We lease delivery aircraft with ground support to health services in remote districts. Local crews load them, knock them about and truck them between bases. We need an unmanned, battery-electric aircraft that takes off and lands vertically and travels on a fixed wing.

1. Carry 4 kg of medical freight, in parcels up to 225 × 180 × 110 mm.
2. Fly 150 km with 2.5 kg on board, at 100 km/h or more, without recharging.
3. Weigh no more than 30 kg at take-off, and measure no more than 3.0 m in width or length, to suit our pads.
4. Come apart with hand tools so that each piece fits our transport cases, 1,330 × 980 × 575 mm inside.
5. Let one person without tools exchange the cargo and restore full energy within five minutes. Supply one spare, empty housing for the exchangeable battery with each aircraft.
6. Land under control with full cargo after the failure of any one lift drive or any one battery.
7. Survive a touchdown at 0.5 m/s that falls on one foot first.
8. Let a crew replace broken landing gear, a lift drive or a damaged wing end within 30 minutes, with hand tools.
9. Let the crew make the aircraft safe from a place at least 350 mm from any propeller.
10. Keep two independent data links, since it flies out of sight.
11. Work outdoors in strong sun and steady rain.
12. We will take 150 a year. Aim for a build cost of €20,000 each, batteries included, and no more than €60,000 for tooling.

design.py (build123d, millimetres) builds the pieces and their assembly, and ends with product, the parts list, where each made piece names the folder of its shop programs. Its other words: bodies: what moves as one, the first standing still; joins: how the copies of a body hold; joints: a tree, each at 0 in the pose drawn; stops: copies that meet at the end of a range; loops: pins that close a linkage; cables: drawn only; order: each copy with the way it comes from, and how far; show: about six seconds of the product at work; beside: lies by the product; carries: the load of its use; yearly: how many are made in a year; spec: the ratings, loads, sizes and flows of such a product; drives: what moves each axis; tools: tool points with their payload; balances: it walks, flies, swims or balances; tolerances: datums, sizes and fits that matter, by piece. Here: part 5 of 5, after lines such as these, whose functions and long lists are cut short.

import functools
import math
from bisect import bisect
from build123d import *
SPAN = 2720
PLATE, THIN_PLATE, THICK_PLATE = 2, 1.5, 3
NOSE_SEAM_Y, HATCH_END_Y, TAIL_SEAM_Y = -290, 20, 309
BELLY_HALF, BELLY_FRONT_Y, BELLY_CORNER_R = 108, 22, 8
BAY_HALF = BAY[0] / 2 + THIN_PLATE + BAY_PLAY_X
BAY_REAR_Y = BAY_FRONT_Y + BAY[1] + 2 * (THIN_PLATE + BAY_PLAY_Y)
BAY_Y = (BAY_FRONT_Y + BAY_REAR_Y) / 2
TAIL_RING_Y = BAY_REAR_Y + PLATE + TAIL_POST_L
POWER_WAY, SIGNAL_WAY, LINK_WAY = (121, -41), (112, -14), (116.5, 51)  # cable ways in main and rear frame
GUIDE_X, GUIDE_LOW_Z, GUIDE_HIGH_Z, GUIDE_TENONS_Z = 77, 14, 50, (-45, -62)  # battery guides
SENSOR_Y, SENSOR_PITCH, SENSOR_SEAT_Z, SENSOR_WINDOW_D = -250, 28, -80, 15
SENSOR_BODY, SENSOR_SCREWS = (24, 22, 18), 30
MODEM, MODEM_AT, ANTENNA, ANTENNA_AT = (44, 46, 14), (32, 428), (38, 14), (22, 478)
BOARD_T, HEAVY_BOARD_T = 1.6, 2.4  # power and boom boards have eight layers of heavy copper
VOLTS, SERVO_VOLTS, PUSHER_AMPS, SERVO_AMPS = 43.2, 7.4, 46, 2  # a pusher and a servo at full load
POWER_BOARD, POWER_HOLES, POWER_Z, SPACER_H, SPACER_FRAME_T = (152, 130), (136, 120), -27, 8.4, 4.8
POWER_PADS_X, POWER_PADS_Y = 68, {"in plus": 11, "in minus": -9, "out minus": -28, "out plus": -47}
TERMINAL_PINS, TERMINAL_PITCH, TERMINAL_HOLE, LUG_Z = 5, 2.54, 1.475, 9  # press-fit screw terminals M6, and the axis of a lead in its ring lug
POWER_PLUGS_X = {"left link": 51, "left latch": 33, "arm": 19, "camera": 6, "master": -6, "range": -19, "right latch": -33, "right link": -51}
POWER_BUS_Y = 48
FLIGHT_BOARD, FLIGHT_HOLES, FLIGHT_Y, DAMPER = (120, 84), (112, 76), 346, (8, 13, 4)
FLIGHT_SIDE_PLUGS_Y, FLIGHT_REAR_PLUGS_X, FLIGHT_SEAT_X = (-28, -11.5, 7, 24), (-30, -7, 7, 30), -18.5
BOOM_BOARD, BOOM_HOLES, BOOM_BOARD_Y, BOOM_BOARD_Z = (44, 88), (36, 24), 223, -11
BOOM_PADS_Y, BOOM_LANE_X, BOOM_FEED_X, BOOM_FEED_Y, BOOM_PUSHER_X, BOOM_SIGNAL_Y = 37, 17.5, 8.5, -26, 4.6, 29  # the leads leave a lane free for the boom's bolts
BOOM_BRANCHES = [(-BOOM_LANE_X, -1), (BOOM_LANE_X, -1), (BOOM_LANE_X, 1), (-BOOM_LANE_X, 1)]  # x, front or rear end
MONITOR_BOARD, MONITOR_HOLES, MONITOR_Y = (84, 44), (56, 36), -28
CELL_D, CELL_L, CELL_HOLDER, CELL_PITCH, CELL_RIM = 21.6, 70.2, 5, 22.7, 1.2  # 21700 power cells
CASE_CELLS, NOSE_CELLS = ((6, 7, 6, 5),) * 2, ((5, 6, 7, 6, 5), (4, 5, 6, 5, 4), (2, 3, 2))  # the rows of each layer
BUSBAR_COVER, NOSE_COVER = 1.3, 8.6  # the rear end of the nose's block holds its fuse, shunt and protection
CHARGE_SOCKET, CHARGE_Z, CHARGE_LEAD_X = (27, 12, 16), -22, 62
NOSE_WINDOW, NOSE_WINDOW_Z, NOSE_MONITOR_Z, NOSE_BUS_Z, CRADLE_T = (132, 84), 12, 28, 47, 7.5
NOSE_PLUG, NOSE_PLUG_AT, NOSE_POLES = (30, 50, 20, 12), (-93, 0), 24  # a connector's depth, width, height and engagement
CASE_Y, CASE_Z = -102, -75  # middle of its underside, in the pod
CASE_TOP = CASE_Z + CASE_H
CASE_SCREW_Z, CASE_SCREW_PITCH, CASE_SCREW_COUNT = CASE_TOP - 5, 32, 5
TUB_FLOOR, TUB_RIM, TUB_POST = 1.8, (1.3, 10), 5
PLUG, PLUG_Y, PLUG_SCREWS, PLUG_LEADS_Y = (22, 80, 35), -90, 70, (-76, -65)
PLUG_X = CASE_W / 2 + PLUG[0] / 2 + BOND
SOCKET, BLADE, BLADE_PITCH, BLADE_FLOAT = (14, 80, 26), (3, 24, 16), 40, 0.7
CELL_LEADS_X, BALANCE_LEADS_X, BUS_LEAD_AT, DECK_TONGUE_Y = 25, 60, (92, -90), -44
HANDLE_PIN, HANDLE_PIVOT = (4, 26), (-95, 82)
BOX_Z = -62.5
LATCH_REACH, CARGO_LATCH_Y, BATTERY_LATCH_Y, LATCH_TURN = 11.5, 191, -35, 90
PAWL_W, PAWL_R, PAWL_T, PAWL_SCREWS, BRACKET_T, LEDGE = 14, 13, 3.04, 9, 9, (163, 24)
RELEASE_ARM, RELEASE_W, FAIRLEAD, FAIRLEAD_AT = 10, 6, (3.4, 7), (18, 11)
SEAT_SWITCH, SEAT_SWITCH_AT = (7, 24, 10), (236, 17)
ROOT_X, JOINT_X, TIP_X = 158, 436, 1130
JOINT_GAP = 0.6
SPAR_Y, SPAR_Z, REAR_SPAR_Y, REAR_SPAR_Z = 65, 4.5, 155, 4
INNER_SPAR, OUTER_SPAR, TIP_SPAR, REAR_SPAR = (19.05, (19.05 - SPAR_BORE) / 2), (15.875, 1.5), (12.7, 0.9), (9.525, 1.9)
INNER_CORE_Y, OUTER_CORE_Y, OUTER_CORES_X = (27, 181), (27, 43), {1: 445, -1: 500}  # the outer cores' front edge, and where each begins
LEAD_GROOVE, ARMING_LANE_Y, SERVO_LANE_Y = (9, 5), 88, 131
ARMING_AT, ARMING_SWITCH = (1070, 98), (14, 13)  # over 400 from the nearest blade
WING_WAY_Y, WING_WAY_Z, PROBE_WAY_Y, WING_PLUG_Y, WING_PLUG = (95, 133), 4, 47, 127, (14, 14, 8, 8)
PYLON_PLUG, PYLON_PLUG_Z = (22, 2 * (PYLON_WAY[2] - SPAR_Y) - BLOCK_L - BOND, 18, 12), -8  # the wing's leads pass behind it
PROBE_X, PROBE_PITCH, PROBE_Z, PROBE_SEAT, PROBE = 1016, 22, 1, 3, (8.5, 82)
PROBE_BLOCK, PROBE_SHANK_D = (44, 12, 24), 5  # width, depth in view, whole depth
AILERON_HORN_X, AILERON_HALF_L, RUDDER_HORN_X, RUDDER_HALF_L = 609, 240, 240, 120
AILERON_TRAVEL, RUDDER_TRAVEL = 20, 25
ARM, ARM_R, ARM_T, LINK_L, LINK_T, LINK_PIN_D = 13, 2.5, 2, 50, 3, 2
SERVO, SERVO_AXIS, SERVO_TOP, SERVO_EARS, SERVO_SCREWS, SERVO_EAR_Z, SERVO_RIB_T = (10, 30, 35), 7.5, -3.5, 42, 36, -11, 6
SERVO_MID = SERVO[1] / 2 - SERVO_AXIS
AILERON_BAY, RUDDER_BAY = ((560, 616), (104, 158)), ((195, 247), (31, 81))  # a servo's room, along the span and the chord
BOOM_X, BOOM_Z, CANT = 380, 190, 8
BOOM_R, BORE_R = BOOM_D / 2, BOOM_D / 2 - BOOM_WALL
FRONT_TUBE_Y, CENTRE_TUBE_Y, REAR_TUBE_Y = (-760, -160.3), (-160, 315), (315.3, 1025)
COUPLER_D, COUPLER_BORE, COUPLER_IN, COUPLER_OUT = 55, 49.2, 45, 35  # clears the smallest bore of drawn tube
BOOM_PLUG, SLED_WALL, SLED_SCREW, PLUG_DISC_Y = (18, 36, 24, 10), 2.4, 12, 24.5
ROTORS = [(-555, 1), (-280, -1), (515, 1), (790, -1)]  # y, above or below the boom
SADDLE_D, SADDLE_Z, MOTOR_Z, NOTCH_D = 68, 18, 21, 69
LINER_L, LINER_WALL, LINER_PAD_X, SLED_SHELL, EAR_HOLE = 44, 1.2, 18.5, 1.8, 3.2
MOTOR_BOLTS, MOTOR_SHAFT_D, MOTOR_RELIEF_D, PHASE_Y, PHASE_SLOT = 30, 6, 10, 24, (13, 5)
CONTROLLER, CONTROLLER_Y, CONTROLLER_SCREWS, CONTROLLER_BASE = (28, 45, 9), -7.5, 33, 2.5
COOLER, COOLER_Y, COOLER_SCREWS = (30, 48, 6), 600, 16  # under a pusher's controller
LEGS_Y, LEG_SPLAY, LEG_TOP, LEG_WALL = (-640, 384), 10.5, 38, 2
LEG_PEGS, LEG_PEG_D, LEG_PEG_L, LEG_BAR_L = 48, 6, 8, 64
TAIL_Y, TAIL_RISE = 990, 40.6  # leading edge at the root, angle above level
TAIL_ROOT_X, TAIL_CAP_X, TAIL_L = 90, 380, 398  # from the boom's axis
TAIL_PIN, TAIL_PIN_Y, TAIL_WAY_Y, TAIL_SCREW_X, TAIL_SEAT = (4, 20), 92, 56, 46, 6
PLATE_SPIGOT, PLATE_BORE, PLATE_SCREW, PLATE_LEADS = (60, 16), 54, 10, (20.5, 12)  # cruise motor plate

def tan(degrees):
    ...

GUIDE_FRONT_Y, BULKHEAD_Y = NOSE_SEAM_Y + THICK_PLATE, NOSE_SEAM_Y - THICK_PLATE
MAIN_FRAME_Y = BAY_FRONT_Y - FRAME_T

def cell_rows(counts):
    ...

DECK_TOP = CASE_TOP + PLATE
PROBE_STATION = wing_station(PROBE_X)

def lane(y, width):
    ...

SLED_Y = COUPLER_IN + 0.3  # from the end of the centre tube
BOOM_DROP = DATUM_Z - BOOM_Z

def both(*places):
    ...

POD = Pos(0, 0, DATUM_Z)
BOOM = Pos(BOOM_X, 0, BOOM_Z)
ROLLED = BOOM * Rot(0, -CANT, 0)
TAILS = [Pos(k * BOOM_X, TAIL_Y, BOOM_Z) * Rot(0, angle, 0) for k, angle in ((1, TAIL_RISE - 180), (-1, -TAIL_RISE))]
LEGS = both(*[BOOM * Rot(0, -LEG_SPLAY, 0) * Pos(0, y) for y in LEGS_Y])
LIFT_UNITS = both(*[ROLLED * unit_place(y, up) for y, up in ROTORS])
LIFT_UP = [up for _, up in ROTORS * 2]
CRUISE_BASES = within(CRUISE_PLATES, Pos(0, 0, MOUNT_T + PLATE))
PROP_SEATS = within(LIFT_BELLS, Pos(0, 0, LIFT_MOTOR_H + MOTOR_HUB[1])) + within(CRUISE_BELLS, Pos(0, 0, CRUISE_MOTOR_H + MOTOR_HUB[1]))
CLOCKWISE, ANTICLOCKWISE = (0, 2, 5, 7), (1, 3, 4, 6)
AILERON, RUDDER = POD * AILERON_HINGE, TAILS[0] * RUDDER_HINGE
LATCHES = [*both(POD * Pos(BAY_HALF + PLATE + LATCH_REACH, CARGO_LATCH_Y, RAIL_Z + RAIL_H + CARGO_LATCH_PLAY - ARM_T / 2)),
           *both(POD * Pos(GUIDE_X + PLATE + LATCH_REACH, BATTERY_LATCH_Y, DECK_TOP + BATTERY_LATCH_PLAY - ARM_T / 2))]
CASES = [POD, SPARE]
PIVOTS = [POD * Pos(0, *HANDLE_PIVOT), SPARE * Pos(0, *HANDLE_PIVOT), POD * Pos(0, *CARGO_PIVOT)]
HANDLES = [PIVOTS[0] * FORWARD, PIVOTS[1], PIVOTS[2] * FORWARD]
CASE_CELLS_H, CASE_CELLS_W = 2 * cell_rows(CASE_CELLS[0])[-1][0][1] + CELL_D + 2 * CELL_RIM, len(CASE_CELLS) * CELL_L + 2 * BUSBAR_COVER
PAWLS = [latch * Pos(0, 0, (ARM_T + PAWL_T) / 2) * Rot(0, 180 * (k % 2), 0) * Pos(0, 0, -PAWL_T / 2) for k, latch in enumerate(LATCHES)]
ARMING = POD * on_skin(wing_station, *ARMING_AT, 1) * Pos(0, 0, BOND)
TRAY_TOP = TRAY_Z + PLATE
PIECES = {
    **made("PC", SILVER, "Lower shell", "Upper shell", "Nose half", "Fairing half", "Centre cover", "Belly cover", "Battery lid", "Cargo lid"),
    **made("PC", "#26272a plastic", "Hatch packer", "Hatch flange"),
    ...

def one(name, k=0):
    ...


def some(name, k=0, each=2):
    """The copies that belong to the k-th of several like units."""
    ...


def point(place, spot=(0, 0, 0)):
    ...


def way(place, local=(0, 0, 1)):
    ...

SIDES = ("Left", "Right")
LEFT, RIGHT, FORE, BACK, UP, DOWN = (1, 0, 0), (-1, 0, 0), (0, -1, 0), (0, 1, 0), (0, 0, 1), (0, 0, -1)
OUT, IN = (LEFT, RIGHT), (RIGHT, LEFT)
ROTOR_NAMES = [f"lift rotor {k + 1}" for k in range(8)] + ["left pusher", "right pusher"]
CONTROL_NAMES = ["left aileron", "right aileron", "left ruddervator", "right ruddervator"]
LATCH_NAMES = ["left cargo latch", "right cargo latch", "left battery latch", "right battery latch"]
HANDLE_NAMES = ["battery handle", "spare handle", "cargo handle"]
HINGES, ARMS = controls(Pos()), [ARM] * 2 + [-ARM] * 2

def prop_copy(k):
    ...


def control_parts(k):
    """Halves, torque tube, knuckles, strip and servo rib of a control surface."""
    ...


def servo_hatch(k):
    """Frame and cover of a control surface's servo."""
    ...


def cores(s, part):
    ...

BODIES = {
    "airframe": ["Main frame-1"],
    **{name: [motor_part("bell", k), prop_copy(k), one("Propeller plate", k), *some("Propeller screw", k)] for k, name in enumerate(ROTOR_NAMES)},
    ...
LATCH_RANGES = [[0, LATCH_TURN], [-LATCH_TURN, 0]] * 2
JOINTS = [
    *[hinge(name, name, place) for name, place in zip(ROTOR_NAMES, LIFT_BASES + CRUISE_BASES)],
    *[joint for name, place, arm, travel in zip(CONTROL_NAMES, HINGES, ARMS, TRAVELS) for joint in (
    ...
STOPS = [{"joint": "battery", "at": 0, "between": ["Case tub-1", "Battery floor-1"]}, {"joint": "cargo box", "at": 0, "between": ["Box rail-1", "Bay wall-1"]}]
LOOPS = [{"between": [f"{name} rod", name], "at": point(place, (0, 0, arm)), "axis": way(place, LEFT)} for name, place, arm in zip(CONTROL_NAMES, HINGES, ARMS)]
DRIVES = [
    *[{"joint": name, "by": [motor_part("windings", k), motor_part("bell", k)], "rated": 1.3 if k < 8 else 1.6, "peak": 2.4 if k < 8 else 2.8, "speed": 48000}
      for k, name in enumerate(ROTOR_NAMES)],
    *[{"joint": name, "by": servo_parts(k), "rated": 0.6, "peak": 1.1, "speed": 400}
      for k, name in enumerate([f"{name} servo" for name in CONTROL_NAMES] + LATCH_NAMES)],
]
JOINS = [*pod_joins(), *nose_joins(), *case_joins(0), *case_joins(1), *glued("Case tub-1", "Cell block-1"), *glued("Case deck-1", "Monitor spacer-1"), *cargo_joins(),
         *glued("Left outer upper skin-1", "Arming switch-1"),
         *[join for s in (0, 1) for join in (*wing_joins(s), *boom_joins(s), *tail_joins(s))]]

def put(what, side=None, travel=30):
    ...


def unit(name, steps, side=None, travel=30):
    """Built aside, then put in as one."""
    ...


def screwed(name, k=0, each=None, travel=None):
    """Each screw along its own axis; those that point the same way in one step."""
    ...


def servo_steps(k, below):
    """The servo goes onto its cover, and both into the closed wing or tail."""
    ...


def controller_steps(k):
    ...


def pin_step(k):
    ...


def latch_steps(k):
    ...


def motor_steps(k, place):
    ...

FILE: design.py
def pod_steps():
    guides = [*unit("left guide", [put("Battery guide-1"), put("Battery socket-1", LEFT), *screwed("Socket screw")], LEFT), put("Battery guide-2", RIGHT)]
    return [
        put("Main frame-1"), put(some("Spar fitting"), BACK), put(some("Fitting pin", 0, 4), FORE), put(some("Fitting washer", 0, 8), FORE), *screwed("Fitting bolt"),
        put([*some("Power grommet"), *some("Link grommet")], FORE), put(some("Bay wall"), BACK), put("Rear frame-1", BACK),
        *[step for s in (0, 1) for step in (put(one("Rear spar socket", s), OUT[s]), *latch_steps(s))],
        put("Seat switch-1", RIGHT), put("Power spacer-1", FORE), put("Power board-1", FORE), *screwed("Board screw", 2, 4), put(["Front lug-1", "Rear lug-1"], DOWN),
        *unit("battery bay", [put("Battery floor-1"), put(some("Battery stop"), UP), *guides, put(some("Battery runner", 0, 4), UP, 110), *latch_steps(2), *latch_steps(3)], FORE, 40),
        put("Nose frame-1", FORE), put("Nose plug-1", FORE),
        *unit("avionics", [put("Avionics tray-1"), put(some("Tray gusset"), DOWN), put(some("Damper", 0, 4), UP), *screwed("Damper screw", 0, 4), put("Flight board-1", UP),
                           *screwed("Damper screw", 1, 4), put(["Satellite modem-1", "Mission computer-1", *some("Navigation receiver")], UP)], BACK),
        *unit("belly", [put("Lower shell-1"), put("Sensor mount-1", UP, 100), put(["Camera-1", "Rangefinder-1", "Master switch-1"], UP, 100), *screwed("Sensor screw")], DOWN, 120),
        *unit("top", [put("Hatch flange-1"), put("Hatch packer-1", UP, 80), put("Hatch seal-1", UP, 80), put("Upper shell-1", UP, 120)], UP, 120),
        put("Centre cover-1", UP, 90), put("Tail seal-1", BACK, 220),
        *unit("fairing", [put("Tail ring-1"), put(some("Tail post", 0, 4), FORE), *screwed("Post screw", 0, 4), put("Fairing half-1", UP, 110), put("Fairing half-2", DOWN, 110)], BACK, 220),
        *screwed("Post screw", 1, 4), put("Belly cover-1", DOWN, 50), *screwed("Belly screw")]


def nose_steps():
    """Its screws go in through the battery hatch."""
    return [*unit("nose", [
        put("Nose bulkhead-1"), put([*some("Anchor nut", 0, 4), *some("Nose pin"), "Nose socket-1"], FORE), put("Nose cell block-1", FORE), put("Cell cradle-1", FORE, 90),
        put("Nose half-1", UP, 100), put("Nose half-2", DOWN, 100), put(["Monitor spacer-2", "Charge socket-1"], BACK), put("Monitor board-2", BACK), *screwed("Board screw", 4, 4)], FORE),
        *[{"put": some(name, 0, 4), "path": [[0, 70, 0], [0, 0, 180]]} for name in ("Bulkhead washer", "Bulkhead screw")]]


def surface_steps(k):
    """The pieces of a control surface, threaded onto its torque tube from the outer end."""
    halves, torque_tube, knuckles, strip, _ = control_parts(k)
    row = [knuckles[0], one("Horn", k), halves[0], knuckles[1], halves[1], knuckles[2]] if k < 2 else [knuckles[0], halves[0], one("Horn", k), halves[1], knuckles[1]]
    length = 2 * (AILERON_HALF_L if k < 2 else RUDDER_HALF_L) + 20
    return [put(torque_tube), *[put(copy, way(HINGES[k], OUT[k % 2]), length) for copy in row], put(strip, way(HINGES[k], FORE), 10)]


def linkage_steps(k):
    outward = way(HINGES[k], OUT[k % 2])
    return [put(one("Pushrod", k), way(HINGES[k], UP if k < 2 else DOWN), 15), put(some("Link pin", k), outward, 7)]


def inner_wing_steps(s):
    """The bare spars go on first, so that the pod's leads are laid in the open and clipped into their sockets before cores and skins close the wing."""
    outward, inward, (lower, upper) = OUT[s], IN[s], cores(s, "inner")
    return [*unit(f"inner wing {s + 1}", [
        put(one("Inner spar", s)), put(one("Spar doubler", s), inward, 180), put(one("Spar sleeve", s), outward, 235), put(one("Inner rib", 2 * s), inward, 60), put(one("Front block", s), outward, 70),
        put(one("Rear spar", s), outward, 335), put(one("Rear block", s), outward, 70), put(one("Inner rib", 2 * s + 1), outward, 45), put(one("Joint rib", s), outward),
        put(one(f"{SIDES[s]} root collar"), inward, 60)], outward, 60),
        put(one("Wing socket", s), outward), put(one("Pylon socket", s), DOWN), put(lower, DOWN), put(upper, UP),
        put(one(f"{SIDES[s]} inner lower skin"), DOWN), put(one("Inner upper skin", s), UP), put([one("Joint fence", s), one("Pylon stub", s)], DOWN), put(one("Joint seal", s), outward)]


def outer_wing_steps(s):
    outward, inward, (lower, upper) = OUT[s], IN[s], cores(s, "outer")
    return [*unit(f"outer wing {s + 1}", [
        put(one("Outer spar", s)), put(one("Panel root rib", s), inward, 165), put(one("Tip spar", s), outward, 540), put(one("Tip rib", s), outward, 60),
        put(one("Wing pin", s), outward, 45), put(one("Wing plug", s), inward), put(lower, DOWN), put(one(f"{SIDES[s]} outer lower skin"), DOWN),
        *unit(f"probes {s + 1}", [put(one("Probe block", s)), put(some("Air data probe", s), FORE)], UP),
        put(servo_hatch(s)[0], UP), *unit(f"aileron {s + 1}", surface_steps(s), UP), put(upper, UP), put(one(f"{SIDES[s]} outer upper skin"), UP),
        *servo_steps(s, DOWN), *linkage_steps(s), put(one(f"{SIDES[s]} wing tip"), outward, 55), *[put("Arming switch-1", way(ARMING))] * (s == 0)], outward, 160),
        *screwed("Lock screw", s, 1, 45)]


def rotor_tube_steps(s, rear):
    """The pusher's controller, the liners and the leg bar first, since they slide in from the ends; jig pins in the peg holes locate the bar while its adhesive cures."""
    n, (ends, mouth) = 2 * s + rear, (REAR_TUBE_Y, FORE) if rear else (FRONT_TUBE_Y, BACK)
    first, second = (y for y, _ in ROTORS[2 * rear:2 * rear + 2])
    cooler = [*unit(f"cooler {s + 1}", [put(one("Cooler", s)), *controller_steps(8 + s)], FORE, COOLER_Y - ends[0] + COOLER[1]), *screwed("Cooler screw", s, 2)] if rear else []
    steps = [put(one("Rear tube" if rear else "Front tube", s)), *cooler,
             put(one("Liner", 2 * n), FORE, first - ends[0] + LINER_L), put(one("Liner", 2 * n + 1), BACK, ends[1] - second + LINER_L),
             put(one("Leg bar", n), FORE, LEGS_Y[rear] - ends[0] + LEG_BAR_L),
             put(one("Coupler", n), mouth, COUPLER_IN), pin_step(n), pin_step(4 + n), put(one("Plug disc", n), mouth), put(one("Boom plug", n), mouth, 40)]
    for k in (2 * n, 2 * n + 1):
        place = LIFT_UNITS[k]
        steps += [*unit(f"lift unit {k + 1}", [put(one("Saddle", k)), *motor_steps(k, place), *screwed("Lift motor screw", k, 4), *controller_steps(k)], way(place)),
                  *screwed("Ear screw", k, 4)]
    return [*steps, put(one(f"{SIDES[s]} leg socket", rear), way(LIFT_UNITS[2 * n], DOWN)), put(one("Leg", n), way(LEGS[n], DOWN), 50), *screwed("Leg screw", n, 4)]


def boom_steps(s):
    """The board comes with its leads soldered on; their contacts are clipped into the sockets and the pylon's plug while the tube is open."""
    cruise = [put(one("Cruise plate", s)), put(one("Heat shield", s), BACK), *motor_steps(8 + s, CRUISE_BASES[s]), *screwed("Cruise motor screw", s, 4, 30)]
    tail_pod = [put(one("Tail pod", s)), put(one("Wing socket", 2 + s), way(TAILS[s], LEFT)), *unit(f"cruise unit {s + 1}", cruise, BACK), *screwed("Cruise plate screw", s, 4)]
    return [*unit(f"boom {s + 1}", [
        put(one("Centre tube", s)), put(one("Clamp bar", 2 * s), FORE, 260), put(one("Clamp bar", 2 * s + 1), BACK, 200),
        *unit(f"front sled {s + 1}", [put(one("Board sled", 2 * s)), put(one("Boom socket", 2 * s), FORE)], FORE, 115),
        *unit(f"rear sled {s + 1}", [put(one("Board sled", 2 * s + 1)), put(one("Boom socket", 2 * s + 1), BACK), put(one("Boom board", s), UP), *screwed("Board screw", s, 4)], BACK, 145),
        *screwed("Sled screw", s, 2), put([*some("Front post", s), *some("Rear post", s)], UP), put(one("Pylon", s), UP, 40), put(one("Pylon plug", s), UP),
        *unit(f"front tube {s + 1}", [*rotor_tube_steps(s, 0), put(one("Boom nose", s), FORE, 40), *screwed("Nose screw", s, 4)], FORE, 55),
        *unit(f"rear tube {s + 1}", [*rotor_tube_steps(s, 1), put(one("Pod sleeve", s), BACK, 155), *unit(f"tail pod {s + 1}", tail_pod, BACK, 75), pin_step(8 + s)], BACK, 55),
        *screwed("Coupler screw", s, 16)], DOWN, 40), *screwed("Boom bolt", s, 4, 100)]


def tail_steps(s):
    tail, k = TAILS[s], 2 + s
    outward, inward, over = way(tail, LEFT), way(tail, RIGHT), way(HINGES[k], DOWN)
    return [*unit(f"tail {s + 1}", [
        put(one("Tail spar", s)), put(one("Tail root rib", s), inward, 70), put([one("Tail pin", s), one("Wing plug", k)], inward),
        put(one("Tail rib", s), outward), put(one(f"{SIDES[s]} tail lower skin"), way(HINGES[k])), put(servo_hatch(k)[0], over),
        *unit(f"ruddervator {s + 1}", surface_steps(k), over), put(one("Tail cap", s), over),
        put(one(f"{SIDES[s]} tail upper skin"), over), *servo_steps(k, way(HINGES[k])), *linkage_steps(k)], outward, 60), *screwed("Tail screw", s, 1)]


def propeller_steps(k):
    off = way(PROP_SEATS[k])
    return [put(prop_copy(k), off, 15), put(one("Propeller plate", k), off, 5), *screwed("Propeller screw", k, 2)]


def handle_steps(k):
    """The pins go in from under the lid."""
    place = PIVOTS[k]
    halves = [put(one("Handle back", k)), put(one("Handle face", k), way(HANDLES[k], BACK)), *screwed("Handle screw", k, 4)]
    return [*unit(HANDLE_NAMES[k], halves, UP), *[
        {"put": [one("Handle pin", 2 * k + s)], "path": [way(place, Vector(IN[s]) * (HANDLE_PIN[1] + 2)), [0, 0, -40]]} for s in (0, 1)]]


def case_steps(k):
    """The case in the aircraft holds the cells and their monitor; the one on the ground is empty."""
    case = CASES[k]
    fore, back = way(case, FORE), way(case, BACK)
    cells = [put("Cell block-1", UP, 145)] if k == 0 else []
    monitor = [put("Monitor spacer-1", UP), put("Monitor board-1", UP), *screwed("Board screw", 3, 4)] if k == 0 else []
    deck = [put(one("Case deck", k)), put(one("Battery plug", k), DOWN), *screwed("Plug screw", k, 2), *monitor,
            put(one("Front panel", k), fore), put(one("Rear panel", k), back), put(some("Nut strip", k), DOWN), put(one("Lid frame", k), back)]
    top = [put(one("Battery lid", k)), put(one("Battery well", k), DOWN, 50), *handle_steps(k), *unit(f"deck {k + 1}", deck, DOWN, 60), *screwed("Well screw", k, 4)]
    return unit(f"case {k + 1}", [
        put(one("Case tub", k)), *[put(one("Case side", 2 * k + s), way(case, OUT[s])) for s in (0, 1)],
        *[put(one(name, 2 * k + s), side) for name in ("Case end", "Case ply") for s, side in enumerate((fore, back))],
        *cells, *unit(f"case top {k + 1}", top, UP, 55), *screwed("Case screw", k, 2 * CASE_SCREW_COUNT)], UP, 190)


def cargo_steps():
    lid = [put("Cargo lid-1"), put(["Front cargo rib-1", "Rear cargo rib-1", "Cargo well-1"], DOWN, 50), *handle_steps(2)]
    return unit("cargo box", [
        put("Box floor-1"), *[put(one(name, s), OUT[s]) for s in (0, 1) for name in ("Box side", "Box rail")], put("Box end-1", FORE), put("Box end-2", BACK),
        {"put": ["Cargo strap-1"], "in_place": "threaded"}, *unit("cargo lid", lid, UP)], UP, 180)


ORDER = [*pod_steps(), *[step for build in (inner_wing_steps, boom_steps, outer_wing_steps, tail_steps) for s in (0, 1) for step in build(s)],
         *[step for k in range(10) for step in propeller_steps(k)], *nose_steps(), *case_steps(0), *cargo_steps(), *case_steps(1)]


# ---------------------------------------------------------------- cables
STRING_LEAD, MAIN_LEAD = 10, 7  # 35 and 16 mm2, in silicone
SIGNAL, SENSOR_LEAD, LOOM, LINK, CHARGE_LEAD, CORD = 3.2, 2.2, 4, 5.5, 4, 2  # a loom has up to eight cores of 0.25 mm2, a link ten of 0.34
BRANCH, PUSHER_BRANCH = 7.5, 10  # a sleeve round a CAN pair, a PWM wire and two wires of 2.5 or 6 mm2
PHASE, CRUISE_PHASE = 3.4, 4.2  # 2.5 and 4 mm2
SIGNAL_LANES_Z, SEAT_LANE_Z = (-6, -13, -20, -26), 0
WING_LANES_Y = {"minus": 99.5, "plus": 107, "boom": 114, "arm": 126, "wing": 130}
STRING_LANE_X, SOCKET_LEADS_Z = 124, 16
PLUG_Z = 2.5
FEED_Y = MAIN_FRAME_Y - SPACER_H - HEAVY_BOARD_T


def cable(d, colour, corners_on_way, body="airframe"):
    """A lead along straight runs, with each corner rounded to a little over three diameters."""
    spots = [Vector(spot) for spot in corners_on_way]
    runs = [(b - a).normalized() for a, b in zip(spots, spots[1:])]
    through = [(spots[0], runs[0])]
    for spot, before, after in zip(spots[1:], runs, runs[1:]):
        angle = before.get_angle(after)
        if angle > 0.5:
            reach = max(3.05 * d * tan(angle / 2), d)
            through += [(spot - before * reach, before), (spot + after * reach, after)]
    through.append((spots[-1], runs[-1]))
    return {"d": d, "finish": f"{colour} rubber", "through": [[body, [round(v, 2) for v in spot], [round(v, 4) for v in run]] for spot, run in through]}


def on(place, *spots):
    return [point(place, spot) for spot in spots]


def pair(d, colour, spots, body="airframe"):
    """The same lead on both sides of the aircraft."""
    return [cable(d, colour, [(k * x, y, z) for x, y, z in spots], body) for k in (1, -1)]


def battery_cables():
    """From each string of cells to its connector and monitor, and from the two connectors to the power board."""
    y, bus_y, bus_z, edge = FEED_Y - LUG_Z, FEED_Y - PLUG_Z, POWER_Z + POWER_BUS_Y, MONITOR_BOARD[0] / 2
    cells_z, loop_z, socket_y, rise = CASE_Z + TUB_FLOOR + CASE_CELLS_H, CASE_TOP + (PLUG_X - CELL_LEADS_X) / 2, PLUG_Y + SOCKET[1] / 2, SPACER_H + BOARD_T + PLUG_Z
    nose_x, nose_y, tap_y = NOSE_PLUG_AT[0], NOSE_SEAM_Y + NOSE_PLUG[0] + JOINT_GAP / 2, BULKHEAD_Y - NOSE_COVER
    flank = -cell_rows(NOSE_CELLS[0])[2][-1][0] - (CELL_D / 2 + CELL_RIM) / math.cos(math.radians(30)) + NOSE_POLES / 2 * tan(30)
    leads = []
    for pole, colour, k, lead_y, corner_z in (("plus", "red", 1, PLUG_LEADS_Y[0], -8), ("minus", "black", -1, PLUG_LEADS_Y[1], -24)):
        z, blade_y, level = POWER_Z + POWER_PADS_Y[f"in {pole}"], PLUG_Y + k * BLADE_PITCH / 2, NOSE_PLUG_AT[1] + k * NOSE_POLES / 2
        leads += [cable(STRING_LEAD, colour, on(POD, (CELL_LEADS_X, lead_y, cells_z), (CELL_LEADS_X, lead_y, loop_z), (PLUG_X, lead_y, loop_z), (PLUG_X, lead_y, CASE_TOP)), "battery"),
                  cable(STRING_LEAD, colour, on(POD, (PLUG_X + SOCKET[0] / 2, blade_y, SOCKET_LEADS_Z), (STRING_LANE_X, blade_y, SOCKET_LEADS_Z), (STRING_LANE_X, y, corner_z), (POWER_PADS_X, y, z))),
                  cable(STRING_LEAD, colour, on(POD, (flank, tap_y, level), (nose_x + NOSE_PLUG[2] / 2, tap_y, level))),
                  cable(STRING_LEAD, colour, on(POD, (nose_x, nose_y, level), (nose_x, nose_y + 12, level), (-STRING_LANE_X, y, corner_z), (-POWER_PADS_X, y, z)))]
    x, z, nose, high, charge_y = BALANCE_LEADS_X, DECK_TOP + rise, NOSE_SEAM_Y + rise, NOSE_MONITOR_Z, NOSE_SEAM_Y + 12
    plug_y, top, low = NOSE_SEAM_Y - NOSE_PLUG[0] + 8, NOSE_PLUG_AT[1] + NOSE_PLUG[1] / 2, SOCKET_LEADS_Z + 5
    return [*leads,
            cable(CHARGE_LEAD, "black", on(POD, (CHARGE_SOCKET[0] / 2, charge_y, CHARGE_Z), (CHARGE_LEAD_X, charge_y, CHARGE_Z), (CHARGE_LEAD_X, BULKHEAD_Y, CHARGE_Z))),
            cable(SIGNAL, "white", on(POD, (-x, MONITOR_Y - 28, cells_z), (-x, MONITOR_Y, cells_z + 30), (-x, MONITOR_Y, z), (-edge, MONITOR_Y, z)), "battery"),
            cable(SIGNAL, "grey", on(POD, (edge, MONITOR_Y, z), (x, MONITOR_Y, z), (BUS_LEAD_AT[0] + 7, socket_y, z), (BUS_LEAD_AT[0] + 4, BUS_LEAD_AT[1], z), (*BUS_LEAD_AT, CASE_TOP)), "battery"),
            cable(SIGNAL, "grey", on(POD, (PLUG_X, socket_y, low), (PLUG_X, socket_y + 12, low - 3), (PLUG_X + 4, bus_y, bus_z), (POWER_BOARD[0] / 2, bus_y, bus_z))),
            cable(SIGNAL, "white", on(POD, (x, BULKHEAD_Y, high), (x, nose, high), (edge, nose, high))),
            cable(SIGNAL, "grey", on(POD, (-edge, nose, high), (-x, nose, NOSE_BUS_Z), (-x, plug_y, NOSE_BUS_Z), (nose_x, plug_y, NOSE_BUS_Z - 3), (nose_x, plug_y, top))),
            cable(SIGNAL, "grey", on(POD, (nose_x, nose_y, top - 3), (nose_x, nose_y + 30, top - 3), (nose_x, bus_y, bus_z), (-POWER_BOARD[0] / 2, bus_y, bus_z)))]


PYLON_SOCKET_X = BOOM_X - PYLON_PLUG[2] / 2
PYLON_PLUG_FOOT = BOOM_DROP + PYLON_PLUG_Z - JOINT_GAP / 2 - PYLON_PLUG[0]


def supply_cables():
    """From the power board to the socket in the inner wing, and from the pylon's plug to the boom board, on either side of the boom's bolts."""
    leads, y, feed_z = [], FEED_Y - LUG_Z, BOOM_BOARD_Z + HEAVY_BOARD_T + MAIN_LEAD / 2
    for pole, colour, k in (("plus", "red", 1), ("minus", "black", -1)):
        z, slot_z, lane_y = POWER_Z + POWER_PADS_Y[f"out {pole}"], POWER_WAY[1] - k * MAIN_LEAD / 2, WING_LANES_Y[pole]
        leads += pair(MAIN_LEAD, colour, on(POD, (POWER_PADS_X, y, z), (POWER_WAY[0], y, slot_z), (POWER_WAY[0], lane_y, slot_z), (POWER_WAY[0], lane_y, WING_WAY_Z + 1.5),
                                            (PYLON_SOCKET_X, lane_y, WING_WAY_Z + 1.5)))
        leads += [cable(MAIN_LEAD, colour, on(boom, (4 * k, lane_y, PYLON_PLUG_FOOT), (k * BOOM_FEED_X, lane_y, feed_z), (k * BOOM_FEED_X, BOOM_BOARD_Y + BOOM_FEED_Y, feed_z)))
                  for boom in both(BOOM)]
    return leads


def release_cords():
    """Each pulls a latch open without power. It runs through an eye of the latch's bracket to a loop behind the belly cover."""
    cords = []
    for n, (name, latch, pawl) in enumerate(zip(LATCH_NAMES, LATCHES, PAWLS)):
        k = (-1) ** n
        x, y, z = (latch * Pos(k * FAIRLEAD_AT[1], SERVO_MID - FAIRLEAD_AT[0], SERVO_EAR_Z)).position
        rest = [(k * 123, y, -48), (k * 98, y, -75)] if n < 2 else [(x, y, -60), (k * 92, BELLY_FRONT_Y + 5, -83)]
        cord = cable(CORD, "yellow", [point(pawl, (RELEASE_ARM + RELEASE_W / 2, 0, PAWL_T / 2)), (x, y, z + 3), (x, y, z - 2 * BRACKET_T), *on(POD, *rest)])
        cord["through"][0][0] = name
        cords.append(cord)
    return cords

def pod_cables():
    x, plug_z = SIGNAL_WAY[0], TRAY_TOP + DAMPER[1] + BOARD_T + PLUG_Z

    def side_plug(k):
        y, z = FLIGHT_Y + FLIGHT_SIDE_PLUGS_Y[k], SIGNAL_LANES_Z[k]
        return [(FLIGHT_BOARD[0] / 2, y, plug_z), (FLIGHT_BOARD[0] / 2 + 12, y, plug_z), (x - 2, y, z), (x, TAIL_RING_Y - 8, z)]

    def top_plug(name, rise):
        return [(POWER_PLUGS_X[name], FEED_Y - PLUG_Z, z) for z in (POWER_Z + POWER_BOARD[1] / 2, rise)]

    latch_x, servo_end = BAY_HALF + PLATE + LATCH_REACH, SERVO_MID + SERVO[1] / 2
    switch_y, switch_z = SEAT_SWITCH_AT[0] + SEAT_SWITCH[1] / 2, SEAT_SWITCH_AT[1] + SEAT_SWITCH[2] / 2
    edge, (_, _, near, far), socket_x = FLIGHT_Y + FLIGHT_BOARD[1] / 2, FLIGHT_REAR_PLUGS_X, JOINT_X - JOINT_GAP / 2 - WING_PLUG[0]
    link_x, link_z = LINK_WAY[0], LINK_WAY[1] + 1.8
    leads = pair(SIGNAL, "grey", on(POD, *side_plug(0), (x, BAY_REAR_Y - 8, SIGNAL_LANES_Z[0]), (latch_x, CARGO_LATCH_Y + servo_end + 12, 6), (latch_x, CARGO_LATCH_Y + servo_end, 6)))
    leads += pair(LINK, "grey", on(POD, *side_plug(1), (x, BAY_REAR_Y - 8, SIGNAL_LANES_Z[1]), (x + 12, 268, -4), (x + 7, 250, 36), (link_x, 228, link_z),
                                   (link_x, FEED_Y - PLUG_Z, link_z), *top_plug("left link", link_z + 8)[::-1]))
    leads.append(cable(SIGNAL, "grey", on(POD, (FLIGHT_SEAT_X, edge, plug_z), (FLIGHT_SEAT_X, edge + 11, plug_z + 4), (22 - x, edge + 11, plug_z + 12), (-x, TAIL_RING_Y + 6, SEAT_LANE_Z),
                                          (-x, BAY_REAR_Y - 8, SEAT_LANE_Z), (-x, switch_y + 11, switch_z), (-x, switch_y, switch_z))))
    y = WING_LANES_Y["wing"]
    leads += pair(LOOM, "grey", on(POD, *side_plug(2), (x, y, SIGNAL_LANES_Z[2]), (x, y, SPAR_Z), (socket_x, y, SPAR_Z)))
    y, lane_z = WING_LANES_Y["arm"], LINK_WAY[1] - 2.8
    leads.append(cable(SIGNAL, "red", on(POD, *top_plug("arm", lane_z + 22), (link_x - 44, 10, lane_z + 22), (link_x, 10, lane_z), (link_x, y, lane_z), (link_x, y, SPAR_Z), (socket_x, y, SPAR_Z))))
    y, pads_y = WING_LANES_Y["boom"], BOOM_BOARD_Y - BOOM_PADS_Y + 4
    leads += pair(LOOM, "grey", on(POD, *side_plug(3), (x, y, SIGNAL_LANES_Z[3]), (x, y, 1), (PYLON_SOCKET_X, y, 1)))
    leads += pair(LOOM, "grey", on(BOOM, (0, y + 4, PYLON_PLUG_FOOT), (0, y + 4, BOOM_R - 4), (BOOM_FEED_X, y + 4, 9), (BOOM_FEED_X, pads_y - 14, 9),
                                   (0, pads_y, 9), (0, pads_y, BOOM_BOARD_Z + HEAVY_BOARD_T)))
    for name, high, latch in zip(("left latch", "right latch"), (62, 54), LATCHES[2:]):
        latch_x = latch.position.X
        leads.append(cable(SIGNAL, "grey", on(POD, *top_plug(name, high), (latch_x, 9, high), (latch_x, 9, 32), (latch_x, BATTERY_LATCH_Y + servo_end, 32))))
    for k, (name, height) in enumerate((("range", SENSOR_BODY[2]), ("master", 16), ("camera", SENSOR_BODY[2]))):
        side, inner, high, low, spot = -101 - 4 * k, -GUIDE_X - 6, 62 + 3 * k, -24 + 4 * k, (k - 1) * SENSOR_PITCH
        leads.append(cable(SIGNAL, "grey", on(POD, *top_plug(name, high), (side, 10, high), (side, 10, 8), (inner, -30, low), (inner, SENSOR_Y, low),
                                              (spot, SENSOR_Y, low), (spot, SENSOR_Y, SENSOR_SEAT_Z + height))))
    puck = ANTENNA_AT[1] - math.sqrt((ANTENNA[0] / 2) ** 2 - (ANTENNA_AT[0] - near) ** 2)
    leads += pair(SIGNAL, "grey", on(POD, (far, edge, plug_z), (far, MODEM_AT[1] - MODEM[1] / 2, TRAY_TOP + 10)))
    return leads + pair(SIGNAL, "grey", on(POD, (near, edge, plug_z), (near, puck, TRAY_TOP + 6)))


def boom_cables():
    board_top, body_z, supply = BOOM_BOARD_Z + HEAVY_BOARD_T, SADDLE_Z - CONTROLLER[2] / 2, CONTROLLER_Y - CONTROLLER[1] / 2
    leads, z = [], board_top + BRANCH / 2

    def split(aft):
        """The backs of socket and plug at an end of the centre tube."""
        socket = CENTRE_TUBE_Y[aft > 0] - aft * (SLED_Y + SLED_WALL)
        return socket, socket + aft * (2 * BOOM_PLUG[0] + JOINT_GAP)

    for k, (x, aft) in enumerate(BOOM_BRANCHES):
        (socket, plug), pole = split(aft), math.copysign(BOOM_PLUG[1] / 2 - 5, x)
        leads += pair(BRANCH, "black", on(BOOM, (x, BOOM_BOARD_Y + aft * BOOM_PADS_Y, z), (x, socket - aft * 0.1, z)) if aft > 0 else
                      on(BOOM, (x, BOOM_BOARD_Y - BOOM_PADS_Y, z), (x, 0, z), (pole, socket + 30, z), (pole, socket, z)))
        for boom, rolled, lift_unit in zip(both(BOOM), both(ROLLED), LIFT_UNITS[k::4]):
            rest = [point(rolled, (0, 420 if aft > 0 else -225, ROTORS[k][1] * body_z)), point(lift_unit, (0, supply, body_z))]
            leads.append(cable(BRANCH, "black", [*on(boom, (pole, plug, z), (pole, plug + aft * 12, z)), *rest]))
    pads_y, (socket, plug), back, z = BOOM_BOARD_Y + BOOM_SIGNAL_Y, split(1), WING_PLUG[0] + JOINT_GAP / 2, board_top + PUSHER_BRANCH / 2
    leads += pair(PUSHER_BRANCH, "black", on(BOOM, (0, BOOM_BOARD_Y + BOOM_PADS_Y, z), (0, socket, z)))
    cooler_x, (cooler_front, cooler_rear) = BORE_R - COOLER[2] - CONTROLLER[2] / 2, lane(COOLER_Y, CONTROLLER[1])
    leads += [cable(PUSHER_BRANCH, "black", [*on(boom, (0, plug, z), (0, 360, z)), *on(rolled, (12, 440, -2), (12, 545, -2), (cooler_x - 1, cooler_front, 0))])
              for boom, rolled in zip(both(BOOM), both(ROLLED))]
    leads += [cable(SIGNAL, "grey", on(boom, (-9, pads_y - 6, board_top), (-9, pads_y - 6, 9), (0, socket, 9))) for boom in both(BOOM)]
    leads += [cable(SIGNAL, "grey", [*on(boom, (0, plug, 9), (0, plug + 12, 9), (-9, 360, 3), (-9, TAIL_Y, 3)), *on(tail, (10, TAIL_WAY_Y, 0), (TAIL_ROOT_X - back, TAIL_WAY_Y, 0))])
              for boom, tail in zip(both(BOOM), TAILS)]
    leads += pair(SIGNAL, "grey", on(TAILS[0], (TAIL_ROOT_X + back, TAIL_WAY_Y, 0), (RUDDER_HORN_X + SERVO_TOP - SERVO[2], TAIL_WAY_Y, 0)))
    face, loop_z = SADDLE_Z - CONTROLLER[2], -3
    for k in (-1, 0, 1):
        x = k * (PHASE + 0.2)
        leads += [cable(PHASE, "black", on(place, (x, PHASE_Y, MOTOR_Z), (x, PHASE_Y, loop_z), (x, PHASE_Y - 22, loop_z), (x, PHASE_Y - 22, face))) for place in LIFT_UNITS]
    for d, colour, x, z in ((CRUISE_PHASE, "black", -2.3, -1.5), (CRUISE_PHASE, "black", 2.3, -1.5), (CRUISE_PHASE, "black", -1, 2.6), (SENSOR_LEAD, "grey", 3, 2.6)):
        for rolled, base in zip(both(ROLLED), CRUISE_BASES):
            shift = rolled * Pos(x, 0, z)
            motor_end = Pos(shift.position - rolled.position + (base * Pos(0, PLATE_LEADS[0])).position)
            leads.append(cable(d, colour, [*on(shift, (cooler_x - 1, cooler_rear, 0), (12, 720, 3), (12, 850, 3), (8, REAR_TUBE_Y[1] + 40, -8)), *on(motor_end, (0, -50, 0), (0, 0, 0))]))
    return leads


def wing_cables():
    """They part in the room at the panel's root, where the probes' leads pass under the spar, and run on in the lower core's grooves."""
    x, foot, under, z = JOINT_X + JOINT_GAP / 2 + WING_PLUG[0], SERVO_TOP - SERVO[2], SPAR_Z - OUTER_SPAR[0] / 2 - 1.6, SPAR_Z - LEAD_GROOVE[1] / 2
    mouth = OUTER_CORES_X[-1] - 6
    leads = pair(SIGNAL, "grey", [*on(POD, (x, WING_PLUG_Y + 4, z), (x + 16, WING_PLUG_Y + 4, z), (mouth, SERVO_LANE_Y, z), (AILERON_BAY[0][0] - 4, SERVO_LANE_Y, z)),
                                  point(AILERON, (foot, SERVO_MID - LINK_L, -2))])
    leads.append(cable(SIGNAL, "red", on(POD, (x, WING_PLUG_Y + 1, z), (x + 22, WING_PLUG_Y + 1, z), (mouth - 6, ARMING_LANE_Y, z), (ARMING_AT[0] - 12, ARMING_LANE_Y, z),
                                         (ARMING_AT[0] - 3, ARMING_AT[1] - 6, z))))
    for k in (0, 1):
        start, cross, lane_y, probe = WING_PLUG_Y - 5 + 3 * k, x + 12 + 4 * k, PROBE_WAY_Y - 1 + 3 * k, PROBE_X + (k - 0.5) * PROBE_PITCH
        leads += pair(SENSOR_LEAD, "grey", on(POD, (x, start, z), (cross, start, z), (cross, SPAR_Y + 14, under), (cross, SPAR_Y - 10, under), (cross + 8, lane_y, under + 2), (mouth, lane_y, z),
                                              (probe, lane_y, z), (probe, PROBE_STATION[0] + PROBE_BLOCK[2], PROBE_Z)))
    return leads


def spin(degrees, rotors):
    """Each rotor turns the way that makes its propeller pull."""
    return {ROTOR_NAMES[k]: degrees * (-1 if k in (*CLOCKWISE, 8) else 1) * [*LIFT_UP, -1, -1][k] for k in rotors}


def steer(roll, pitch):
    return {f"{name} servo": angle for name, angle in zip(CONTROL_NAMES, (roll, -roll, pitch, pitch))}


product = {
    "name": "Delivery aircraft",
    "yearly": 150,
    "pieces": PIECES,
    "bodies": BODIES,
    "joins": JOINS,
    "joints": JOINTS,
    "stops": STOPS,
    "loops": LOOPS,
    "drives": DRIVES,
    "tools": [{"on": "Box floor-1", "at": point(POD, (0, BAY_Y, BOX_Z + THIN_PLATE)), "payload_kg": 4}],
    "balances": True,
    "beside": ["Case tub-2"],
    # Rails
    #   43.2 V bus (50.4 V full): two strings of power cells, one in the case and one in the nose, 1.94 kWh in all. A fresh case beside a spent nose gives
    #     all of the current, so either string, with its 250 A fuse, connector and 35 mm2 leads, carries full lift (held to 240 A by the flight board) and a transition (334 A for 10 s) alone.
    #     Each feeds the bus through an ideal diode on the power board, so that neither charges the other and the contacts of an empty bay are dead;
    #     the controllers brake by shorting the windings. The case is charged through its plug, the nose through its charge socket.
    #   43.2 V, left and right: a switch each on the power board; 45 A in hover, 120 A at full lift and 167 A for seconds in transition, through 16 mm2 and the
    #     pylon's 250 A plug to the boom board. Its fuses add up to 270 A (50 A a rotor, pusher 70 A); a lasting overload trips the switch at 240 A.
    #   7.4 V, 5 A, left and right, for that side's servos: a fused converter each on the power board. Aileron and ruddervator take 2 A each at most, and the
    #     latches work only on the ground. Each servo has a fuse of its own and contacts of 3 A.
    #   7.4 V, 5 A, for the avionics: a third fused converter, through both link cables. Either servo rail stands in for it, through a diode on the flight board.
    #   5 V, 2.5 A, for mission computer, receivers, probes and the isolated bus drivers: a converter on the flight board.
    #   5 V, 0.5 A, for the satellite modem alone: a second converter on the flight board, fed from the right servo rail through a fuse of its own.
    # Loads
    #   Lift and cruise motors: a controller each, with three phase leads; supply, CAN and PWM come in one branch from the boom board, through the boom's plug.
    #     Each boom has an isolated bus of its own at 500 kbit/s, ended in its first and last controller, with no stub over 0.8 m. If it fails, the orders
    #     reach the boom board through an optocoupler, and each controller by its own PWM wire. No signal ground lies beside a boom's return.
    #   Pushers: a lead from each motor's angle sensor to its controller, which parks the blades level before a landing; the detent keeps them so without power.
    #   Servos: a PWM wire each. Sensors, receivers and cell monitors: a further bus a side, at 250 kbit/s.
    #   Aileron servos (7.4 V) and air data probes (5 V): from the flight board through the wing's plug. Tail servos: through pylon, boom board, boom plug and tail plug.
    #   Cargo latches, seat switch, modems and navigation receivers: plugs of the flight board.
    #   Battery latches, camera and rangefinder: plugs of the power board, which the link cables join to the flight board.
    #   Arming switch, near the left wing tip and outside the rotors: a loop of 10 mA for each main switch, which it grounds when safe, so that no leak arms it.
    #     In flight the flight board holds a side that is armed, whatever befalls the loop; on the ground, opening it cuts all ten motors.
    #     Its lead ends at the power board in a five-way JST GH plug, which no other lead has.
    #   Master switch, in the belly: closed, it shuts down the three converters, and with them the arming loops; a broken lead leaves them running.
    #   Cells: a lead from each block's protection circuit, shunt and thermistors to its monitor board, whose CAN reaches the power board through the signal contacts.
    # The cargo bay is a wet room that drains through the belly cover's seam; the cable ways in its two frames and the centre cover's seams are filled with sealant.
    "cables": [*battery_cables(), *supply_cables(), *release_cords(), *pod_cables(), *boom_cables(), *wing_cables()],
    "order": ORDER,
    # The main frame is first assembled with its spar fittings in a jig, with a bar through both spar bores, and the dowel holes are reamed H7 through both pieces.
    # The three are marked with one serial number, parted, deburred and anodised with these holes masked, and go together again on their dowels.
    "tolerances": {"together": [["Main frame", "Spar fitting"]]},
    "show": [
        {"move": {"cargo handle": 90}, "seconds": 0.4},
        {"move": {"cargo box": 150}, "seconds": 0.6},
        {"move": {"cargo box": 0}, "seconds": 0.6},
        {"move": {"cargo handle": 0, **{name: sum(limits) for name, limits in zip(LATCH_NAMES, LATCH_RANGES)}}, "seconds": 0.4},
        {"move": spin(1440, range(8)), "seconds": 1.4, "steady": True},
        {"move": {**spin(2160, range(8)), **spin(720, (8, 9))}, "seconds": 0.8, "steady": True},
        {"move": {**spin(1440, (8, 9)), **steer(AILERON_TRAVEL, RUDDER_TRAVEL)}, "seconds": 0.7, "steady": True},
        {"move": {**spin(2160, (8, 9)), **steer(-AILERON_TRAVEL, -RUDDER_TRAVEL)}, "seconds": 0.8, "steady": True},
        {"move": {**spin(2520, (8, 9)), **steer(0, 0)}, "seconds": 0.5, "steady": True},
    ],
    "carries": [{"on": ["Box floor-1"], "newtons": 40}],
    # The centre of gravity lies at y = 58 when empty and at 73 with 4 kg in the middle of the box, or ahead of that with the strap drawn tight.
    # The neutral point lies at about 83 with the pushers stopped, and at 94 with them turning.
    "spec": {"size": [SPAN, None, None], "grams": 25900,  # 29.1 kg less the payload, and the empty case on the ground
             "volts": VOLTS, "watts": 4000,
             "loads": [{"on": "Saddle-1", "newtons": 85, "way": way(LIFT_UNITS[0])},  # a lift rotor's thrust at 1750 W; with one rotor out, four need 71 at 30 kg
                       {"on": "Cruise plate-1", "newtons": 45, "way": FORE},  # a pusher's
                       {"on": "Outer spar-1", "newtons": 250, "way": UP, "at": point(POD, (830, SPAR_Y, SPAR_Z))}]},  # an outer panel's lift in a gust of 3.8 g, less its inertia
}
